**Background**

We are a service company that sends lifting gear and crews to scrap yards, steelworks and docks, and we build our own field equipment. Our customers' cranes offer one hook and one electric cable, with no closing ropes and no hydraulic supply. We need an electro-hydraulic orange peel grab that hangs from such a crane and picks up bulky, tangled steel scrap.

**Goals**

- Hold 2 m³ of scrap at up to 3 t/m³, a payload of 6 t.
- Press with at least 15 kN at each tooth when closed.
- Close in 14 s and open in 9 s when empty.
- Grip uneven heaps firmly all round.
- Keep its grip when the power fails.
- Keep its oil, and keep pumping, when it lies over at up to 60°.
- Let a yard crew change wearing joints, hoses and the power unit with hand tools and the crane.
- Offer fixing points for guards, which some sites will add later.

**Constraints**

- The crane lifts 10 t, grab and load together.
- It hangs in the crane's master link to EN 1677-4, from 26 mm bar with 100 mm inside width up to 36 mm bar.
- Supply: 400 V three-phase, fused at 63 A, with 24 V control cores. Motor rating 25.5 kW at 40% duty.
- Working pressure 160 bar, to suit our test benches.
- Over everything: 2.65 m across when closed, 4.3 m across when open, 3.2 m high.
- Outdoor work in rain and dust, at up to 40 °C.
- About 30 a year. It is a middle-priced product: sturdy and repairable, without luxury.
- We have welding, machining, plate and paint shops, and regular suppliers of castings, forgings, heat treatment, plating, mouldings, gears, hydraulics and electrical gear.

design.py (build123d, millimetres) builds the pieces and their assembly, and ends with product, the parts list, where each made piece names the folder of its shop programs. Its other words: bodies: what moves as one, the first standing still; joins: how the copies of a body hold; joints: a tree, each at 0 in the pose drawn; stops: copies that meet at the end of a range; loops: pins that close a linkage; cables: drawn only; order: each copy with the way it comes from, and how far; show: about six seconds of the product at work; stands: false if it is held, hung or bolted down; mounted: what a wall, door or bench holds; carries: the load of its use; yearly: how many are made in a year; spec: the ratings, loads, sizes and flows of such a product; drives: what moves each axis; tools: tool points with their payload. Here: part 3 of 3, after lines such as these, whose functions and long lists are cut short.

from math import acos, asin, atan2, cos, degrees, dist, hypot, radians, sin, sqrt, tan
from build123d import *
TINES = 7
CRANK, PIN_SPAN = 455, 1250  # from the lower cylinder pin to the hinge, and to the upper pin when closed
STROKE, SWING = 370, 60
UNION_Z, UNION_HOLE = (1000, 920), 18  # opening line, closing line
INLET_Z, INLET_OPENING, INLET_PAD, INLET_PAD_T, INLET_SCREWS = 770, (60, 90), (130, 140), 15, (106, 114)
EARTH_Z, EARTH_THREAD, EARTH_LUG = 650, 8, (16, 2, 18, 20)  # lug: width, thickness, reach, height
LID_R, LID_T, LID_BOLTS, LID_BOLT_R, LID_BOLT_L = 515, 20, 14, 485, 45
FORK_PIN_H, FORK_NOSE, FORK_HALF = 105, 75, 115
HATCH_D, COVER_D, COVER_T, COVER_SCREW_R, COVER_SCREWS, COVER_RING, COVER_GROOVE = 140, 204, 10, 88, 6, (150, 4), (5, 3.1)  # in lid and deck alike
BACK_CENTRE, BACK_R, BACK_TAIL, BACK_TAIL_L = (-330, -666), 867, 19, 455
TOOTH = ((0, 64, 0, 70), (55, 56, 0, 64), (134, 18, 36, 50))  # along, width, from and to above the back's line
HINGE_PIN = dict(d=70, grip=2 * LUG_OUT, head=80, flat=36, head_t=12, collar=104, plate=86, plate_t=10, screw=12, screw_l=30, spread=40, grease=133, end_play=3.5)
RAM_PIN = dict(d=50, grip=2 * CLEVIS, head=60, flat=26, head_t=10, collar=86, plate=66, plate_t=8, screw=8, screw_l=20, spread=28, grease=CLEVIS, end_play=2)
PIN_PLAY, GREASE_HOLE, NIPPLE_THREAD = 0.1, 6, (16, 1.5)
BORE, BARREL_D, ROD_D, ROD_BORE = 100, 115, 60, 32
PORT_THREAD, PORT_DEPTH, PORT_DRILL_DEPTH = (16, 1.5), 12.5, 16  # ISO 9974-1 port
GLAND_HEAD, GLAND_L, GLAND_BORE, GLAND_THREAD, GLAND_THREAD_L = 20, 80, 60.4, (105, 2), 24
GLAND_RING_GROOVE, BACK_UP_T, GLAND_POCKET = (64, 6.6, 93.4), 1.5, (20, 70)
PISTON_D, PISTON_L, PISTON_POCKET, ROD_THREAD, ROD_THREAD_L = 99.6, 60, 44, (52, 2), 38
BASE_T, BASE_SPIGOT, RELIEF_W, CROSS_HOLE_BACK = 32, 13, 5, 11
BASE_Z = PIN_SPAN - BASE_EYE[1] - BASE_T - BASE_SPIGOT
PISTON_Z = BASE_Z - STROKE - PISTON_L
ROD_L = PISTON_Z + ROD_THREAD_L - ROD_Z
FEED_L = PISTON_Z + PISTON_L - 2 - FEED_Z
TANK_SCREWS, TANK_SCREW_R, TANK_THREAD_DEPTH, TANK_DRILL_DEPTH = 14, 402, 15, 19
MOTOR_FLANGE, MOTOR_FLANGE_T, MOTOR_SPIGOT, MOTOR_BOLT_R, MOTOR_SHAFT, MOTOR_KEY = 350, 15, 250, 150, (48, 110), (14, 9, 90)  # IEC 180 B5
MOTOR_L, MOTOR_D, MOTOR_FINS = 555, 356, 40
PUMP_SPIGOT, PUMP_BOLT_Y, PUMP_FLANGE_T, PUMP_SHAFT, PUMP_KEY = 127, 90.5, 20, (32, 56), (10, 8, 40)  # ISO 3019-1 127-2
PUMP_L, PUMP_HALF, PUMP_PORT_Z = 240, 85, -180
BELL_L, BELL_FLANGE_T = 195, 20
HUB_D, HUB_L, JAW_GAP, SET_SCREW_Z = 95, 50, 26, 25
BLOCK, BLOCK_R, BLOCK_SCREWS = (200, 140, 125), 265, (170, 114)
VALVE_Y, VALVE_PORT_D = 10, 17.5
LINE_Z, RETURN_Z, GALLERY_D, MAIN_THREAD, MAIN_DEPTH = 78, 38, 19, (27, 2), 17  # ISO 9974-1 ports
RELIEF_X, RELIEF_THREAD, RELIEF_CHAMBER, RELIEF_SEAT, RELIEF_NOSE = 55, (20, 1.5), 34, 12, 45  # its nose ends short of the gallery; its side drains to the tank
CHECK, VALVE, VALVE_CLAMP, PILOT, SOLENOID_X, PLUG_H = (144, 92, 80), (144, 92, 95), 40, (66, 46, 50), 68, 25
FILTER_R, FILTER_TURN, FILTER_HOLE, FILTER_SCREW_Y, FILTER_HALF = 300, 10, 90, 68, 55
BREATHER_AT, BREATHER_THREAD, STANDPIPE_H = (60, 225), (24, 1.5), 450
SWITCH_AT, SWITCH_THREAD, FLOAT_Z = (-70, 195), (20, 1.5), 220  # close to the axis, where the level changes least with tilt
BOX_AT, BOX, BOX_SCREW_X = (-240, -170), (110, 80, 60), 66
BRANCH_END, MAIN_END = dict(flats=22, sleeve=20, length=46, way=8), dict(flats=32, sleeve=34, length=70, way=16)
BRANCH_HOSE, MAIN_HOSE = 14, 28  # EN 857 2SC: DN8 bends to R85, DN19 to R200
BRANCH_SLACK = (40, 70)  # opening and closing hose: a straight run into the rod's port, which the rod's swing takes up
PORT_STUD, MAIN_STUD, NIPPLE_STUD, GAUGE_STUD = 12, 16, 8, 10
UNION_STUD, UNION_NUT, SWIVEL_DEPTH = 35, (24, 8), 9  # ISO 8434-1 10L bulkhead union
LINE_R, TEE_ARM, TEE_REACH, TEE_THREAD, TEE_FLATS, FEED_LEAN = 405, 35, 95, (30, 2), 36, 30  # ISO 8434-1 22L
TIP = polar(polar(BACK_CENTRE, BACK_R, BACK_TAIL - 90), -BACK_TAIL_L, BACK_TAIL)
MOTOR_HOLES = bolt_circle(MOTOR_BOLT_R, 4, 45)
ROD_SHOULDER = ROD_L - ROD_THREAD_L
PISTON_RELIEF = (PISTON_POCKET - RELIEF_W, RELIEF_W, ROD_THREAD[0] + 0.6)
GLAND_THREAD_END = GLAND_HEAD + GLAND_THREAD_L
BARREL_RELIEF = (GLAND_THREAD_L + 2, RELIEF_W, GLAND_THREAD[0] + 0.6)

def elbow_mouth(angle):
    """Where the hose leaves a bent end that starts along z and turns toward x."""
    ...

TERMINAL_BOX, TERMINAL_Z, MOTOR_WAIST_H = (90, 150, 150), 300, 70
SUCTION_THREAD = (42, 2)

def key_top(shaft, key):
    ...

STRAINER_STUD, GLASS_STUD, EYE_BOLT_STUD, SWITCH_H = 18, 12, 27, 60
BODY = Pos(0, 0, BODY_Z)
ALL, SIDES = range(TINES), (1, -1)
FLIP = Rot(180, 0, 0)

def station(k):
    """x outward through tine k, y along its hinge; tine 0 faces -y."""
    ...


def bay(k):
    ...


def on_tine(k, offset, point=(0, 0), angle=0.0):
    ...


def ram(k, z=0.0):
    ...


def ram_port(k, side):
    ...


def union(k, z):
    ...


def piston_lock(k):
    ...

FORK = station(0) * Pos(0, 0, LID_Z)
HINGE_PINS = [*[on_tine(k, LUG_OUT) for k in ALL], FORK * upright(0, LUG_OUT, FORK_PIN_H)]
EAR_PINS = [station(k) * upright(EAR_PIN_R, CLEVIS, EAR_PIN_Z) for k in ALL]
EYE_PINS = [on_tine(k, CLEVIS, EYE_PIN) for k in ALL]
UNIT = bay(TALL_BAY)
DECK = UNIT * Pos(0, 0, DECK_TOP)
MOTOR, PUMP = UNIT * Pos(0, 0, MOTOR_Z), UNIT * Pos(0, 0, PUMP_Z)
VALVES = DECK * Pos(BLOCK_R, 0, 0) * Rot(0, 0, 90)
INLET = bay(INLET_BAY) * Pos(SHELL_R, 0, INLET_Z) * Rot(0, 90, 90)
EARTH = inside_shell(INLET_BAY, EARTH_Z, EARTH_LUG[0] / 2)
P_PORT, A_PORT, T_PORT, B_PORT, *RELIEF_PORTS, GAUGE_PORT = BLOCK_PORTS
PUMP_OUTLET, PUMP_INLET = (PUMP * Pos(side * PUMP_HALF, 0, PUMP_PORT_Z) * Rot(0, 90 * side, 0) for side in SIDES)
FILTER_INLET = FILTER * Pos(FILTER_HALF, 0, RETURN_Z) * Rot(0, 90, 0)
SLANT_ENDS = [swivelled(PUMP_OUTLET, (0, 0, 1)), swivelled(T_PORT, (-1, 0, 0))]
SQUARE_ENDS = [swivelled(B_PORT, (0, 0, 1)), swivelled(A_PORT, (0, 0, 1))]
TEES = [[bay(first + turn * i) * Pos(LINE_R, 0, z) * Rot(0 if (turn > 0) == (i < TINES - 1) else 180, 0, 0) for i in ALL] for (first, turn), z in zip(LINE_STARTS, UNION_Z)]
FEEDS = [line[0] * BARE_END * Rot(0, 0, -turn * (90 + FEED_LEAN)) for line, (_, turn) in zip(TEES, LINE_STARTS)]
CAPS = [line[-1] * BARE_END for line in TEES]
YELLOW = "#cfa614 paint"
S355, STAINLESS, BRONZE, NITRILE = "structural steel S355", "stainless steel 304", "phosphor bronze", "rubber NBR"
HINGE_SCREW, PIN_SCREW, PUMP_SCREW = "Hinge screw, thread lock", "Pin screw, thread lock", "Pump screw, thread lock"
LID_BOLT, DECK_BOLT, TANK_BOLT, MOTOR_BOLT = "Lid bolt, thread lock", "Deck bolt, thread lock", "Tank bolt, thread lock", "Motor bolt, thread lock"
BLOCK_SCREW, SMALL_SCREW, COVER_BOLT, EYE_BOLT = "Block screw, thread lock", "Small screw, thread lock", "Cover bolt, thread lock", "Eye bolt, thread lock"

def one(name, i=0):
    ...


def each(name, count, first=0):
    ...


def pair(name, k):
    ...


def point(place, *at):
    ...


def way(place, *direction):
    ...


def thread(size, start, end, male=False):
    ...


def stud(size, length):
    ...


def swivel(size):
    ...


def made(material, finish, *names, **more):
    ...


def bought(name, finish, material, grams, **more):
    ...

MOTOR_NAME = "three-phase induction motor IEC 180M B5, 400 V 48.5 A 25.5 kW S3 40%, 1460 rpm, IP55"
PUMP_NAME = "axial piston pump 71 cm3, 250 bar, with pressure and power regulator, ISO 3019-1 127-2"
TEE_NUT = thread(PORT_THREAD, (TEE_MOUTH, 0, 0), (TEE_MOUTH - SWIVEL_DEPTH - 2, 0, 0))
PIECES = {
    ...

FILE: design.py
    **made("alloy steel 42CrMo4", "zinc steel", "Hook sleeve"),
    **made(BRONZE, "bronze", "Hinge bush"),
    **made("case-hardening steel 16MnCr5", "steel", "Eye bush"),
    **made(S355, "chrome", "Rod neck"),
    **made(S355, "steel", "Feed tube", "Feed tube guide"),
    **made(S355, "chrome", "Rod", threads=[thread(ROD_THREAD, (0, 0, ROD_L), (0, 0, ROD_SHOULDER + RELIEF_W), male=True)]),
    **made("steel C45", "steel", "Piston", threads=[thread(ROD_THREAD, (0, 0, 0), (0, 0, PISTON_RELIEF[0]))]),
    **made("steel C45", YELLOW, "Gland", threads=[thread(GLAND_THREAD, (0, 0, GLAND_THREAD_END), (0, 0, GLAND_HEAD + RELIEF_W), male=True)]),
    **made(S355, YELLOW, "Barrel", threads=[thread(GLAND_THREAD, (0, 0, 0), (0, 0, BARREL_RELIEF[0]))]),
    **made(S355, "dark grey paint", "Deck"),
    **made(STAINLESS, "stainless steel", "Tank spacer", "Bell spacer"),
    **made(NITRILE, "black rubber", "Tank gasket", "Bell gasket"),
    **made("steel C45", "blackened steel", "Valve block"),
    LID_BOLT: bought("hexagon flange bolt DIN 6921 M20x45, 10.9, zinc flake", "zinc steel", "steel", 200, threads=stud((20, 2.5), LID_BOLT_L)),
    DECK_BOLT: {"bought": "ISO4017 M10x25"},
    TANK_BOLT: {"bought": "ISO4017 M10x30"},
    COVER_BOLT: {"bought": "ISO4017 M8x20"},
    EYE_BOLT: bought("lifting eye bolt DIN 580 M16", "zinc steel", "steel", 290, threads=stud((16, 2), EYE_BOLT_STUD)),
    "Guide pin": {"bought": "ISO2338 10x45"},
    MOTOR_BOLT: {"bought": "ISO4017 M16x75"},  # fast in the deck, so that the motor comes off from above
    "Motor nut": {"bought": "ISO7040 M16"},
    HINGE_SCREW: {"bought": "ISO4762 M12x30", "finish": "blackened steel"},
    PIN_SCREW: {"bought": "ISO4762 M8x20", "finish": "blackened steel"},
    PUMP_SCREW: {"bought": "ISO4762 M16x40"},
    BLOCK_SCREW: {"bought": "ISO4762 M10x140"},
    "Valve screw": {"bought": "ISO4762 M6x130"},
    SMALL_SCREW: {"bought": "ISO4762 M6x16"},
    "Earth screw": {"bought": "ISO4762 M8x16"},
    "Piston set screw": {"bought": "ISO4026 M8x20"},
    "Union nut": {"bought": "ISO4035 M16x1.5"},
    "Hub set screw": {"bought": "ISO4026 M8x12"},
    "Gland O-ring": {"bought": "ORING 93x4", "material": NITRILE},  # 90 Shore A
    "Gland back-up ring": bought("spiral back-up ring 93.4 x 100 x 1.5, PTFE", "white plastic", "PTFE", 3, flexible=True),
    "Cover O-ring": {"bought": "ORING 150x4", "material": NITRILE},
    "Feed tube O-ring": {"bought": "ORING 14x2.5", "material": NITRILE},  # 90 Shore A
    "Block O-ring": {"bought": "ORING 48x3", "material": NITRILE},
    "Drain O-ring": {"bought": "ORING 20x3", "material": NITRILE},
    "Wiper": bought("wiper seal 60 x 68 x 4/7, polyurethane", "blue plastic", "TPU", 5),
    "Rod seal": bought("rod seal 60 x 70 x 10, polyurethane 93 Shore A, 400 bar", "blue plastic", "TPU", 11),
    "Piston seal": bought("double-acting piston seal 100 x 85 x 8, polyurethane 55 Shore D on an NBR ring, 400 bar", "blue plastic", "TPU", 20),
    "Rod guide band": bought("guide band 20 x 1.5, bronze-filled PTFE, off the roll", "brown plastic", "PTFE", 17, flexible=True),
    "Piston guide band": bought("guide band 12 x 1.5, bronze-filled PTFE, off the roll", "brown plastic", "PTFE", 17, flexible=True),
    "Grease nipple": bought("button-head grease nipple DIN 3404 M16x1.5", "blackened steel", "steel", 26, threads=stud(NIPPLE_THREAD, NIPPLE_STUD)),
    "Rod hose end": bought("hose end DN8 on a stud union M16x1.5, ISO 9974-2 with seal", "zinc steel", "steel", 105, threads=stud(PORT_THREAD, PORT_STUD)),
    "Shell union": bought("hose end DN8 on a bulkhead union ISO 8434-1 10L, M16x1.5", YELLOW, "steel", 140, threads=stud(PORT_THREAD, UNION_STUD)),
    "Main hose end": bought("hose end DN19 on a stud union M27x2, ISO 9974-2 with seal", "zinc steel", "steel", 390, threads=stud(MAIN_THREAD, MAIN_STUD)),
    "Slant hose end": bought("45 deg swivel hose end DN19 on a stud union M27x2, ISO 9974-2 with seal", "zinc steel", "steel", 430, threads=stud(MAIN_THREAD, MAIN_STUD)),
    "Square hose end": bought("90 deg swivel hose end DN19 on a stud union M27x2, ISO 9974-2 with seal", "zinc steel", "steel", 470, threads=stud(MAIN_THREAD, MAIN_STUD)),
    "Ring tee": bought("swivel branch tee ISO 8434-1 22L-10L-22L, 250 bar, with two hose ends DN19", "zinc steel", "steel", 860, threads=[TEE_NUT]),
    "End tee": bought("swivel branch tee ISO 8434-1 22L-10L-22L, 250 bar, with one hose end DN19", "zinc steel", "steel", 580, threads=[
        TEE_NUT, thread(TEE_THREAD, (0, -TEE_ARM, 0), (0, 14 - TEE_ARM, 0), male=True)]),
    "Feed elbow": bought("90 deg swivel hose end DN19, ISO 8434-1 22L", "zinc steel", "steel", 380, threads=swivel(TEE_THREAD)),
    "Line cap": bought("blanking plug with nut, ISO 8434-1 22L, 250 bar", "zinc steel", "steel", 110, threads=swivel(TEE_THREAD)),
    "Motor stator": bought(MOTOR_NAME, "#8a7a6a paint", "cast iron", 118000),
    "Motor rotor": bought(MOTOR_NAME, "steel", "steel", 52000),
    "Pump": bought(PUMP_NAME, "dark grey paint", "cast iron", 27000, threads=[
        thread(size, (side * PUMP_HALF, 0, PUMP_PORT_Z), (side * (PUMP_HALF - 22), 0, PUMP_PORT_Z)) for side, size in ((1, MAIN_THREAD), (-1, SUCTION_THREAD))]),
    "Pump shaft": bought(PUMP_NAME, "steel", "steel", 8000),
    "Bell housing": bought("bell housing PK 350/195, VDMA 24561", "aluminium", "aluminium", 6500, threads=[
        thread((16, 2), (0, side * PUMP_BOLT_Y, -BELL_L), (0, side * PUMP_BOLT_Y, 24 - BELL_L)) for side in SIDES]),
    **{name: bought(f"jaw coupling hub size 42, bore {shaft[0]} with keyway", "steel", "steel", grams, threads=[thread((8, 1.25), (HUB_D / 2, 0, -SET_SCREW_Z), (key_top(shaft, key) + 0.2, 0, -SET_SCREW_Z))])
       for name, shaft, key, grams in (("Motor hub", MOTOR_SHAFT, MOTOR_KEY, 2200), ("Pump hub", PUMP_SHAFT, PUMP_KEY, 2600))},
    "Coupling spider": bought("jaw coupling spider size 42, 92 Shore A", "orange plastic", "TPU", 100),
    "Motor key": bought("parallel key DIN 6885 A 14x9x90", "steel", "steel", 86),
    "Pump key": bought("parallel key DIN 6885 A 10x8x40", "steel", "steel", 24),
    "Suction strainer": bought("suction strainer 130 l/min, M42x2", "stainless steel", "stainless steel", 600, threads=stud(SUCTION_THREAD, STRAINER_STUD)),
    "Holding valve": bought("twin pilot-operated check valve, sandwich plate ISO 4401-07, 300 l/min, 315 bar", "blackened steel", "steel", 6800),
    "Directional valve": bought("4/3 solenoid-piloted valve ISO 4401-07, open centre with preload valve, 300 l/min, 315 bar, coils 24 V 30 W", "#24466e paint", "cast iron", 9500),
    "Relief valve": bought("pressure relief cartridge M20x1.5, nose to side, 100 l/min, 100 to 250 bar", "zinc steel", "steel", 260, threads=stud(RELIEF_THREAD, 12)),
    "Pressure gauge": bought("pressure gauge 50, 0 to 250 bar, rear stud M16x1.5", "stainless steel", "stainless steel", 160, threads=stud(PORT_THREAD, GAUGE_STUD)),
    "Return filter": bought("tank-top return filter 240 l/min, 10 micron, with filler cap", "aluminium", "aluminium", 2400, threads=[
        thread(MAIN_THREAD, (FILTER_HALF, 0, RETURN_Z), (FILTER_HALF - 22, 0, RETURN_Z))]),
    "Breather": bought("tank breather with 0.35 bar pressurising valve, on a steel standpipe, M24x1.5", "zinc steel", "steel", 1400, threads=stud(BREATHER_THREAD, 14)),
    "Oil switch": bought("oil level and temperature switch 24 V 0.5 A, M20x1.5", "brass", "brass", 300, threads=stud(SWITCH_THREAD, 14)),
    "Drain plug": bought("socket drain plug DIN 908 M27x2 with seal", "zinc steel", "steel", 80, threads=stud(MAIN_THREAD, MAIN_STUD)),
    "Level glass": bought("oil sight glass M27x2 in a steel body, with seal", "zinc steel", "steel", 60, threads=stud(MAIN_THREAD, GLASS_STUD)),
    "Junction box": bought("die-cast junction box IP66 with terminals and four cable glands, 24 V", "grey paint", "aluminium", 600),
    "Earth lug": bought("angled cable lug 16 mm2, M8, tinned", "steel", "copper", 14),
    "Power inlet": bought("angled panel inlet IP67, 3 poles and earth 400 V 63 A with 6 control contacts", "grey paint", "aluminium", 1300),
}


def pin_set(kind, i):
    """A pin with all that goes on it; i counts the pins of its kind."""
    screw, nipple = (HINGE_SCREW, i) if kind == "Hinge" else (PIN_SCREW, len(HINGE_PINS) + i)
    return [one(f"{kind} pin", i), one(f"{kind} end plate", i), *pair(screw, i), one("Grease nipple", nipple)]


def welds(piece, *others):
    return [[piece, other, "weld"] for other in others]  # MAG, oil-tight round the tank; the beads are left out

def body_joins(k):
    lugs, ribs, ears = [one("Hinge lug right", k), one("Hinge lug left", k)], pair("Rib", k), pair("Ear", k)
    return [
        *welds("Shell-1", *lugs, *ribs, *ears, one("Bay plate", k), one("Base ring", k)),
        *welds("Floor-1", *lugs),
        *welds(one("Base ring", k), *lugs, *ribs, one("Base ring", (k + 1) % TINES)),
        *welds("Top flange-1", *ears),
        *welds(one("Bay plate", k), lugs[0], one("Hinge lug left", (k + 1) % TINES)),
        *[join for ear, *others in zip(ears, ribs, pair("Ear boss", k), pair("Guard boss", k)) for join in welds(ear, *others)],
        *welds(lugs[0], one("Hinge pin collar", k)),
        *welds(ears[0], one("Cylinder pin collar", k)),
    ]


def tine_joins(k):
    sides = one("Side plate right", k), one("Side plate left", k)
    across = [one(name, k) for name in ("Hinge tube", "Closure plate", "Upper diaphragm", "Lower diaphragm", "Liner", "Back plate", "Tooth")]
    joins = welds(sides[0], one("Cylinder pin collar", TINES + k)) + welds(one("Back plate", k), one("Closure plate", k), one("Tooth", k))
    joins += welds(one("Liner", k), one("Tooth", k))
    for side, cheek, boss, gusset, bush in zip(sides, pair("Cheek plate", k), pair("Tine boss", k), pair("Liner gusset", k), pair("Hinge bush", k)):
        joins += [*welds(side, *across, cheek, boss, gusset), *welds(cheek, across[0]), *welds(gusset, one("Liner", k)), [bush, across[0], "press"]]
    return joins


def ram_joins(k):
    chain = lambda *names: [[one(a, k), one(b, k), "weld"] for a, b in zip(names, names[1:])]
    return [
        *chain("Rod eye", "Rod collar", "Rod neck", "Rod"),
        *chain("Barrel", "Barrel base", "Base eye"),
        [one("Feed tube", k), one("Rod neck", k), "solder"],  # silver brazed by torch, not soft soldered
        [one("Feed tube guide", k), one("Rod", k), "press"],
        [one("Eye bush", k), one("Rod eye", k), "press"],
        [one("Eye bush", TINES + k), one("Base eye", k), "press"],
    ]


JOINS = [
    *welds("Shell-1", "Floor-1", "Top flange-1", "Deck ring-1", "Inlet pad-1", "Drain boss-2", *each("Hood cheek", 2), "Hood roof-1"),
    *welds("Hood roof-1", *each("Hood cheek", 2)),
    *welds("Floor-1", "Drain boss-1"),
    *[[pin, "Deck ring-1", "press"] for pin in each("Guide pin", 2)],
    *[join for k in ALL for join in body_joins(k) + tine_joins(k) + ram_joins(k)],
    *welds("Lid-1", *each("Fork cheek", 2), *each("Fork bridge", 2), *each("Lid gusset", 8), "Tether eye-1"),
    *welds("Fork cheek-1", one("Hinge pin collar", TINES), *each("Fork bridge", 2), *[one("Lid gusset", i) for i in (0, 3, 4, 5)]),
    *welds("Fork cheek-2", *each("Fork bridge", 2), *[one("Lid gusset", i) for i in (1, 2, 6, 7)]),
]

TINE_PIECES = ("Side plate right", "Side plate left", "Liner", "Back plate", "Closure plate", "Upper diaphragm", "Lower diaphragm", "Hinge tube", "Tooth")
ROD_PIECES = ("Rod eye", "Eye bush", "Rod collar", "Rod neck", "Rod", "Feed tube", "Feed tube guide", "Piston", "Piston set screw", "Piston seal", "Feed tube O-ring")
BARREL_PIECES = ("Gland", "Wiper", "Rod seal", "Rod guide band", "Gland back-up ring", "Gland O-ring", "Barrel", "Barrel base", "Base eye")
BODIES = {
    "body": ["Shell-1"],
    "hook sleeve": ["Hook sleeve-1"],
    "rotor": ["Motor rotor-1", "Motor key-1", "Motor hub-1", "Coupling spider-1", "Pump hub-1", "Pump key-1", "Pump shaft-1", *each("Hub set screw", 2)],
}
JOINTS = [
    {"name": "suspension", "type": "hinge", "on": "body", "moves": "hook sleeve", "at": point(FORK, 0, 0, FORK_PIN_H), "axis": way(FORK, 0, 1, 0)},  # the sleeve turns all round; the grab works at up to 60 deg of tilt
    {"name": "motor", "type": "hinge", "on": "body", "moves": "rotor", "at": point(MOTOR), "axis": [0, 0, 1]},
]
LOOPS, STOPS = [], []
for k in ALL:
    n, axis = k + 1, way(station(k), 0, -1, 0)
    BODIES[f"tine {n}"] = [
        *[one(name, k) for name in TINE_PIECES], *[copy for name in ("Cheek plate", "Tine boss", "Liner gusset", "Hinge bush") for copy in pair(name, k)],
        one("Cylinder pin collar", TINES + k), *pin_set("Cylinder", TINES + k),
    ]
    BODIES[f"rod {n}"] = [*[one(name, k) for name in ROD_PIECES], *pair("Piston guide band", k), *pair("Rod hose end", k)]
    BODIES[f"barrel {n}"] = [*[one(name, k) for name in BARREL_PIECES], one("Eye bush", TINES + k)]
    JOINTS += [
        {"name": f"tine {n}", "type": "hinge", "on": "body", "moves": f"tine {n}", "at": point(on_tine(k, 0)), "axis": axis, "range": [0, SWING]},
        {"name": f"rod pivot {n}", "type": "hinge", "on": "body", "moves": f"rod {n}", "at": point(ram(k)), "axis": axis},
        {"name": f"cylinder {n}", "type": "slide", "on": f"rod {n}", "moves": f"barrel {n}", "at": point(ram(k, PISTON_Z)), "axis": way(ram(k), 0, 0, 1), "range": [-STROKE, 0]},
    ]
    LOOPS.append({"between": [f"barrel {n}", f"tine {n}"], "at": point(ram(k, PIN_SPAN)), "axis": axis})
    # The pistons end the travel; teeth that weld scatter brings together first simply bear on each other
    STOPS += [{"joint": f"cylinder {n}", "at": at, "between": [one("Piston", k), one(end, k)]} for at, end in ((0, "Gland"), (-STROKE, "Barrel base"))]


def put(copies, place, *direction, travel):
    return {"put": [copies] if isinstance(copies, str) else copies, "from": way(place, *direction), "travel": travel}


def above(copies, travel):
    return put(copies, BODY, 0, 0, 1, travel=travel)


def below(copies, travel):
    return put(copies, BODY, 0, 0, -1, travel=travel)


def screwed(copy, seat, travel=40):
    return put(copy, seat, 0, 0, 1, travel=travel)


def slid(copy, place, *moves):
    return {"put": [copy], "path": [[round(b - a, 3) for a, b in zip(point(place), point(place, *move))] for move in moves]}


def pin_steps(kind, i, place, sizes):
    pin, plate, *screws, nipple = pin_set(kind, i)
    return [put(pin, place, 0, 0, -1, travel=sizes["grip"] + 15), screwed(plate, place), screwed(screws, place), put(nipple, place, 0, 0, -1, travel=20)]


def body_steps():
    steps = [{"put": ["Floor-1"]}, below("Drain boss-1", 40), above("Shell-1", 50), above("Deck ring-1", 700)]
    for k in ALL:
        steps.append(put([one("Hinge lug right", k), one("Hinge lug left", k)], station(k), 1, 0, 0, travel=100))
    steps += [above(each("Bay plate", TINES), 250), *[put(one("Base ring", k), bay(k - 1), 1, 0, 0, travel=300) for k in ALL]]
    for k in ALL:
        steps += [put(pair("Rib", k), station(k), 1, 0, 0, travel=200), put(pair("Ear", k), station(k), 1, 0, 0, travel=150)]
        for side, boss, guard in zip(SIDES, pair("Ear boss", k), pair("Guard boss", k)):
            steps += [slid(boss, station(k), (0, -side * 31, 0), (0, 0, 150)), put(guard, station(k), 0, side, 0, travel=40)]
        steps.append(put([one("Hinge pin collar", k), one("Cylinder pin collar", k)], station(k), 0, 1, 0, travel=20))
    steps += [above("Top flange-1", 50), screwed(["Inlet pad-1", "Drain boss-2"], INLET), screwed(each("Hood cheek", 2), INLET, 150), screwed("Hood roof-1", INLET, 150)]
    return steps + [above(each("Guide pin", 2), 700), below("Drain plug-1", 40), screwed("Level glass-1", INLET)]


def cover_steps(i):
    cover = [{"put": [one("Hatch cover", i)]}, below(one("Cover O-ring", i), 20)]
    return [{"group": f"cover {i + 1}", "steps": cover}, above(f"@cover {i + 1}", 40), above(each(COVER_BOLT, COVER_SCREWS, i * COVER_SCREWS), 40)]


def tine_steps(k):
    at, tip = station(k), on_tine(k, 0, TIP, BACK_TAIL)
    steps = [{"put": [one("Side plate left", k)]}, put([one(name, k) for name in ("Hinge tube", "Closure plate", "Upper diaphragm", "Lower diaphragm")], at, 0, 1, 0, travel=150)]
    steps += [put(one("Side plate right", k), at, 0, 1, 0, travel=100), put(one("Liner", k), at, -1, 0, 0.15, travel=400), put(one("Back plate", k), at, 1, 0, -0.2, travel=500)]
    for side, cheek, boss, gusset in zip(SIDES, pair("Cheek plate", k), pair("Tine boss", k), pair("Liner gusset", k)):
        steps += [slid(boss, at, (0, -side * 16, 0), (150, 0, 150)), put([cheek, gusset], at, 0, side, 0, travel=120)]
    steps += [put(one("Cylinder pin collar", TINES + k), at, 0, 1, 0, travel=20), put(one("Tooth", k), tip, -1, 0, 0, travel=30)]
    return steps + [put(bush, at, 0, side, 0, travel=80) for side, bush in zip(SIDES, pair("Hinge bush", k))]


def ram_groups(k):
    at, c = ram(k), lambda name: one(name, k)
    on, back = lambda copies, travel: put(copies, at, 0, 0, 1, travel=travel), lambda copies, travel: put(copies, at, 0, 0, -1, travel=travel)
    barrel = [{"put": [c("Barrel")]}, on(c("Barrel base"), 30), on(c("Base eye"), 30), put(one("Eye bush", TINES + k), at, 0, 1, 0, travel=60)]
    gland = [{"put": [c("Gland")]}, {"put": [c("Rod guide band")], "in_place": "wound"}, back(c("Rod seal"), 35), back(c("Wiper"), 20)]
    gland += [{"put": [c("Gland back-up ring")], "in_place": "wound"}, on(c("Gland O-ring"), 25)]
    piston = [{"put": [c("Piston")]}, on(c("Piston seal"), 45), on(c("Feed tube O-ring"), 20)]
    cylinder = [
        {"put": [c("Rod neck")]}, on(c("Feed tube"), 30), on(c("Rod"), FEED_L), back(c("Rod collar"), 30), back(c("Rod eye"), 30), put(c("Eye bush"), at, 0, 1, 0, travel=60),
        on(c("Feed tube guide"), 40), on(f"@gland {k + 1}", 160), on(f"@piston {k + 1}", 70), screwed(c("Piston set screw"), piston_lock(k), 30),
        {"put": pair("Piston guide band", k), "in_place": "wound"}, on(f"@barrel weldment {k + 1}", 140),
        *[screwed(end, ram_port(k, side), 20) for side, end in zip(SIDES, pair("Rod hose end", k))],
    ]
    return [{"group": f"{name} {k + 1}", "steps": steps} for name, steps in (("barrel weldment", barrel), ("gland", gland), ("piston", piston), ("ram", cylinder))]


def unit_groups():
    side_on = lambda copy, travel: put(copy, UNIT, 1, 0, 0, travel=travel)
    motor = [{"put": ["Motor stator-1", "Motor rotor-1"]}, side_on("Motor key-1", 20), below("Motor hub-1", 70), side_on("Hub set screw-1", 40)]
    pump = [{"put": ["Pump-1", "Pump shaft-1"]}, side_on("Pump key-1", 20), above("Pump hub-1", 70), side_on("Hub set screw-2", 40), above("Coupling spider-1", 40)]
    block = [{"put": ["Valve block-1"]}, below(["Block O-ring-1", *each("Drain O-ring", 2)], 20), screwed("Main hose end-1", P_PORT, 20)]
    block += [screwed("Slant hose end-2", T_PORT, 20), *[screwed(end, port, 20) for end, port in zip(each("Square hose end", 2), SQUARE_ENDS)]]
    unit = [
        {"put": ["Deck-1"]}, *cover_steps(1), above(each(EYE_BOLT, 3), 40), below(each(MOTOR_BOLT, 4), 90), above("Bell spacer-1", 70), above("Bell gasket-1", 70), above("Bell housing-1", 200),
        below("@pump", 110), below(each(PUMP_SCREW, 2), 230), above("@motor", 160),
        *[slid(nut, UNIT, (0, 0, 25), (hole[0] / 2, hole[1] / 2, 0)) for nut, hole in zip(each("Motor nut", 4), MOTOR_HOLES)],
        above("@block", 90), above(each(BLOCK_SCREW, 4), 160), above("Holding valve-1", 30), above("Directional valve-1", 30),
        above([*each(BLOCK_SCREW, 4, 4), *each("Valve screw", 2)], 260),
        *[screwed(copy, port, 90) for copy, port in zip(each("Relief valve", 2), RELIEF_PORTS)], screwed("Pressure gauge-1", GAUGE_PORT),
        above(["Return filter-1", "Breather-1", "Oil switch-1", "Junction box-1"], 360), above([*each(DECK_BOLT, 2), *each(SMALL_SCREW, 2)], 40),
        screwed("Slant hose end-1", PUMP_OUTLET, 20), screwed("Suction strainer-1", PUMP_INLET), screwed("Main hose end-2", FILTER_INLET, 20),
    ]
    return [{"group": name, "steps": steps} for name, steps in (("motor", motor), ("pump", pump), ("block", block), ("power unit", unit))]


def union_steps():
    """The deck passes the unions, so they stay in when it is lifted out."""
    places = [union(k, z) for z in UNION_Z for k in ALL]
    return [step for i, place in enumerate(places) for step in (screwed(one("Shell union", i), place, 50), put(one("Union nut", i), place, 0, 0, -1, travel=30))]


def line_steps(i):
    first, last = pair("End tee", i)
    tees = [put(copy, place, -1, 0, 0, travel=20) for copy, place in zip((first, *each("Ring tee", TINES - 2, i * (TINES - 2)), last), TEES[i])]
    return [*tees, screwed(one("Line cap", i), CAPS[i], 20), screwed(one("Feed elbow", i), FEEDS[i], 12)]


LID_STEPS = [
    {"put": ["Lid-1"]}, above([*each("Fork cheek", 2), "Tether eye-1"], 30), above(each("Fork bridge", 2), 90), above(each("Lid gusset", 8), 90),
    put(one("Hinge pin collar", TINES), FORK, 0, 1, 0, travel=20), *cover_steps(0),
]
ORDER = [
    *body_steps(),
    *union_steps(), above("Tank spacer-1", 700), above("Tank gasket-1", 700),
    *unit_groups(), above("@power unit", 1100), above(each(TANK_BOLT, TANK_SCREWS), 40),
    screwed("Power inlet-1", INLET, 170), screwed(each(SMALL_SCREW, 4, 2), INLET, 140), *[slid(copy, EARTH, (0, 0, 40), (600, 0, 0)) for copy in ("Earth lug-1", "Earth screw-1")],
    *line_steps(1), *line_steps(0),
    *[step for k in ALL for step in (
        {"group": f"tine weldment {k + 1}", "steps": tine_steps(k)}, put(f"@tine weldment {k + 1}", station(k), 1, 0, 0, travel=400),
        *pin_steps("Hinge", k, HINGE_PINS[k], HINGE_PIN),
    )],
    *[step for k in ALL for step in (
        *ram_groups(k), put(f"@ram {k + 1}", station(k), 1, 0, 0, travel=400),
        *pin_steps("Cylinder", k, EAR_PINS[k], RAM_PIN), *pin_steps("Cylinder", TINES + k, EYE_PINS[k], RAM_PIN),
    )],
    {"group": "lid", "steps": LID_STEPS}, above("@lid", 100), above(each(LID_BOLT, LID_BOLTS), 60),
    above("Hook sleeve-1", 200), *pin_steps("Hinge", TINES, HINGE_PINS[-1], HINGE_PIN),
]


def leaves(seat, length, body="body"):
    return [body, point(seat, 0, 0, length), way(seat, 0, 0, 1)]


def enters(seat, length, body="body"):
    return [body, point(seat, 0, 0, length), way(seat, 0, 0, -1)]


def passes(place, at, direction):
    return ["body", point(place, *at), way(place, *direction)]


def cable(d, *through, finish="black rubber"):
    return {"d": d, "finish": finish, "through": list(through)}


def hose(d, start, end, straight=0):
    """Two arcs from one fitting, then a straight into the other; first and second are the lengths of the arcs' tangents."""
    a, out, port, into = (Vector(v) for v in (*start[1:], *end[1:]))
    b = port - into * straight
    span = b - a
    first = span.length / 3
    second = (span.dot(span) / 2 - first * span.dot(out)) / (span.dot(into) + first * (1 - out.dot(into)))
    joint = ((a + out * first) * second + (b - into * second) * first) / (first + second)
    near, far = Edge.make_tangent_arc(a, out, joint), Edge.make_tangent_arc(b, -into, joint)
    spot = lambda body, at, along: [body, [round(v, 2) for v in at], [round(v, 4) for v in along]]
    bends = [spot(start[0], near @ 0.5, near % 0.5), spot(start[0], joint, near % 1), spot(end[0], far @ 0.5, -(far % 0.5))]
    return cable(d, start, *bends, *([spot(end[0], b, into)] if straight else []), end)


def ring_hose(line, i):
    onward, back = Rot(-90, 0, 0), Rot(90 if i < TINES - 2 else -90, 0, 0)
    return hose(MAIN_HOSE, leaves(line[i] * onward, TEE_REACH), enters(line[i + 1] * back, TEE_REACH))


def gland_on_box(i):
    return DECK * Pos(BOX_AT[0] + 26 * (i - 1.5), BOX_AT[1], BOX[2])


SHORT, LONG = BRANCH_END["length"], MAIN_END["length"]
SOLENOIDS = [VALVES * Pos(side * SOLENOID_X, VALVE_Y, BLOCK[2] + CHECK[2] + VALVE[2] + PILOT[2]) for side in (-1, 1)]
INLET_BACK = [INLET * Pos(*at, INLET_PAD_T) * FLIP for at in ((0, 15), (10, -22), (-14, -25))]
MOTOR_GLAND = MOTOR * Pos(-MOTOR_D / 2 - 25, -TERMINAL_BOX[1] / 2, TERMINAL_Z) * Rot(90, 0, 0)

# Supply, all from the crane's panel through the power inlet; its contactor, overload relay and stop button cut the motor:
#   400 V 3-phase 48.5 A, fused at 63 A: motor, by 4 x 10 mm2 with its earth core; the shell has its own earth lead of 16 mm2
#   24 V 2 A, fused at 4 A: junction box, by 7 x 1.5 mm2; from there each solenoid (1.25 A) by 3 x 1 mm2
#   The oil switch, by 4 x 0.75 mm2, only signals to the panel, which then drops the contactor
# Oil: strainer, pump, port P, directional valve, holding valve; A to the lower ring (closing), B to the upper (opening), T to the filter.
#   99 l/min go out, and 155 come back while it opens. The pump regulates at 160 bar; A and B each have a relief, set to 190.
#   The panel runs the motor only while the tines move; the valve's open centre unloads its start, and the holding valve locks the tines.
#   Some 2.8 kW of mean loss go into the oil, and out through the body, its lugs and its ribs: 90 W/K or more, so about 30 K of rise.
#   The tank is sealed to 0.35 bar; its 35 l of air take up the 7.3 l of the rods, so no oil is pushed out at any tilt.
CABLES = [
    *[hose(BRANCH_HOSE, leaves(union(k, UNION_Z[0]), SHORT), enters(ram_port(k, 1), SHORT, f"rod {k + 1}"), BRANCH_SLACK[0]) for k in ALL],
    *[hose(BRANCH_HOSE, leaves(union(k - 1, UNION_Z[1]), SHORT), enters(ram_port(k, -1), SHORT, f"rod {k + 1}"), BRANCH_SLACK[1]) for k in ALL],
    hose(MAIN_HOSE, leaves(SLANT_ENDS[0] * elbow_mouth(45), 0), enters(P_PORT, LONG)),
    hose(MAIN_HOSE, leaves(SLANT_ENDS[1] * elbow_mouth(45), 0), enters(FILTER_INLET, LONG)),
    *[hose(MAIN_HOSE, leaves(port * elbow_mouth(90), 0), enters(feed * elbow_mouth(90), 0)) for port, feed in zip(SQUARE_ENDS, FEEDS)],
    *[ring_hose(line, i) for line in TEES for i in range(TINES - 1)],
    # Leads
    cable(22, leaves(INLET_BACK[0], 30), passes(DECK, (-259, -188, 317), (0.92, 0.39, 0.07)), enters(MOTOR_GLAND, 30)),
    cable(12, leaves(INLET_BACK[1], 30), enters(gland_on_box(0), 18)),
    cable(7, leaves(gland_on_box(1), 18), passes(DECK, (-215, -60, 150), (0.1, 1, 0)), passes(DECK, (-165, 125, 150), (0.6, 0.8, 0)), enters(DECK * Pos(*SWITCH_AT, 0), SWITCH_H)),
    cable(7, leaves(gland_on_box(3), 18), passes(DECK, (-40, -215, 250), (1, 0, 0.7)), passes(DECK, (180, -140, 430), (0.7, 0.7, 0.3)), enters(SOLENOIDS[0], PLUG_H)),
    cable(7, leaves(gland_on_box(2), 18), passes(DECK, (-55, -205, 275), (1, -0.1, 0.7)), passes(DECK, (205, -60, 460), (0.4, 1, 0)), enters(SOLENOIDS[1], PLUG_H)),
    cable(7, leaves(INLET_BACK[2], 30), passes(EARTH, (58, -8, 59), (-1, 0.2, 0.05)), enters(EARTH * Pos(EARTH_LUG[2], 0, 0), EARTH_LUG[3]), finish="#6aa32a plastic"),
]

PRESSURE, PAYLOAD, TIP_FORCE = 160, 6000, 15000  # bar, kg, N at each tooth when closed
PUSH = round(PRESSURE / 10 * 3.1416 * BORE**2 / 4, -2)

product = {
    "name": "Electro-hydraulic orange peel grab, seven tines, 2 m3",
    "yearly": 30,
    "pieces": PIECES,
    "bodies": BODIES,
    "joins": JOINS,
    "joints": JOINTS,
    "loops": LOOPS,
    "stops": STOPS,
    "drives": [
        *[{"joint": f"cylinder {k + 1}", "by": [one("Rod", k), one("Barrel", k)], "rated": PUSH, "peak": PUSH, "speed": 30, "brake": True} for k in ALL],
        {"joint": "motor", "by": ["Motor stator-1", "Motor rotor-1"], "rated": 167, "peak": 330, "speed": 1460 * 6},
    ],
    "tools": [{"on": one("Tooth", k), "at": point(on_tine(k, 0, TIP, BACK_TAIL), -TOOTH[1][0], TOOTH[1][3], 0), "payload_kg": round(PAYLOAD / TINES)} for k in ALL],
    "cables": CABLES,
    "order": ORDER,
    "show": [
        {"move": {**{f"cylinder {k + 1}": -STROKE for k in ALL}, "motor": 1440}, "seconds": 2.5},
        {"move": {**{f"cylinder {k + 1}": 0 for k in ALL}, "motor": 3600}, "seconds": 3.5},
    ],
    "stands": False,
    "mounted": ["Hook sleeve-1"],  # hangs in the crane's master link, and isn't bolted
    "carries": [{"on": each("Liner", TINES), "newtons": round(9.81 * PAYLOAD)}],
    "spec": {
        "grams": 3900000,
        "volts": 400,
        "watts": 25500,
        "use": "outdoor",
        "work": [{"drive": "cylinder 1", "by": "fluid", "out": "tine 1", "travel": SWING, "newtons": TIP_FORCE * abs(TIP[1]), "rated": PUSH}],
        "loads": [{"in": copy, "bar": PRESSURE} for copy in ("Barrel-1", "Rod-1", "Valve block-1")],
        "flows": [
            {"of": "oil", "bar": PRESSURE, "in": point(ram_port(0, -1), 0, 0, SHORT - 3), "out": point(ram(0, BASE_Z - 10)), "bore": 7},  # closing
            {"of": "oil", "bar": PRESSURE, "in": point(ram_port(0, 1), 0, 0, SHORT - 3), "out": point(ram(0, PISTON_Z - CROSS_HOLE_BACK), (ROD_D + GLAND_POCKET[1]) / 4, 0, 0), "bore": 5},  # opening
        ],
    },
}
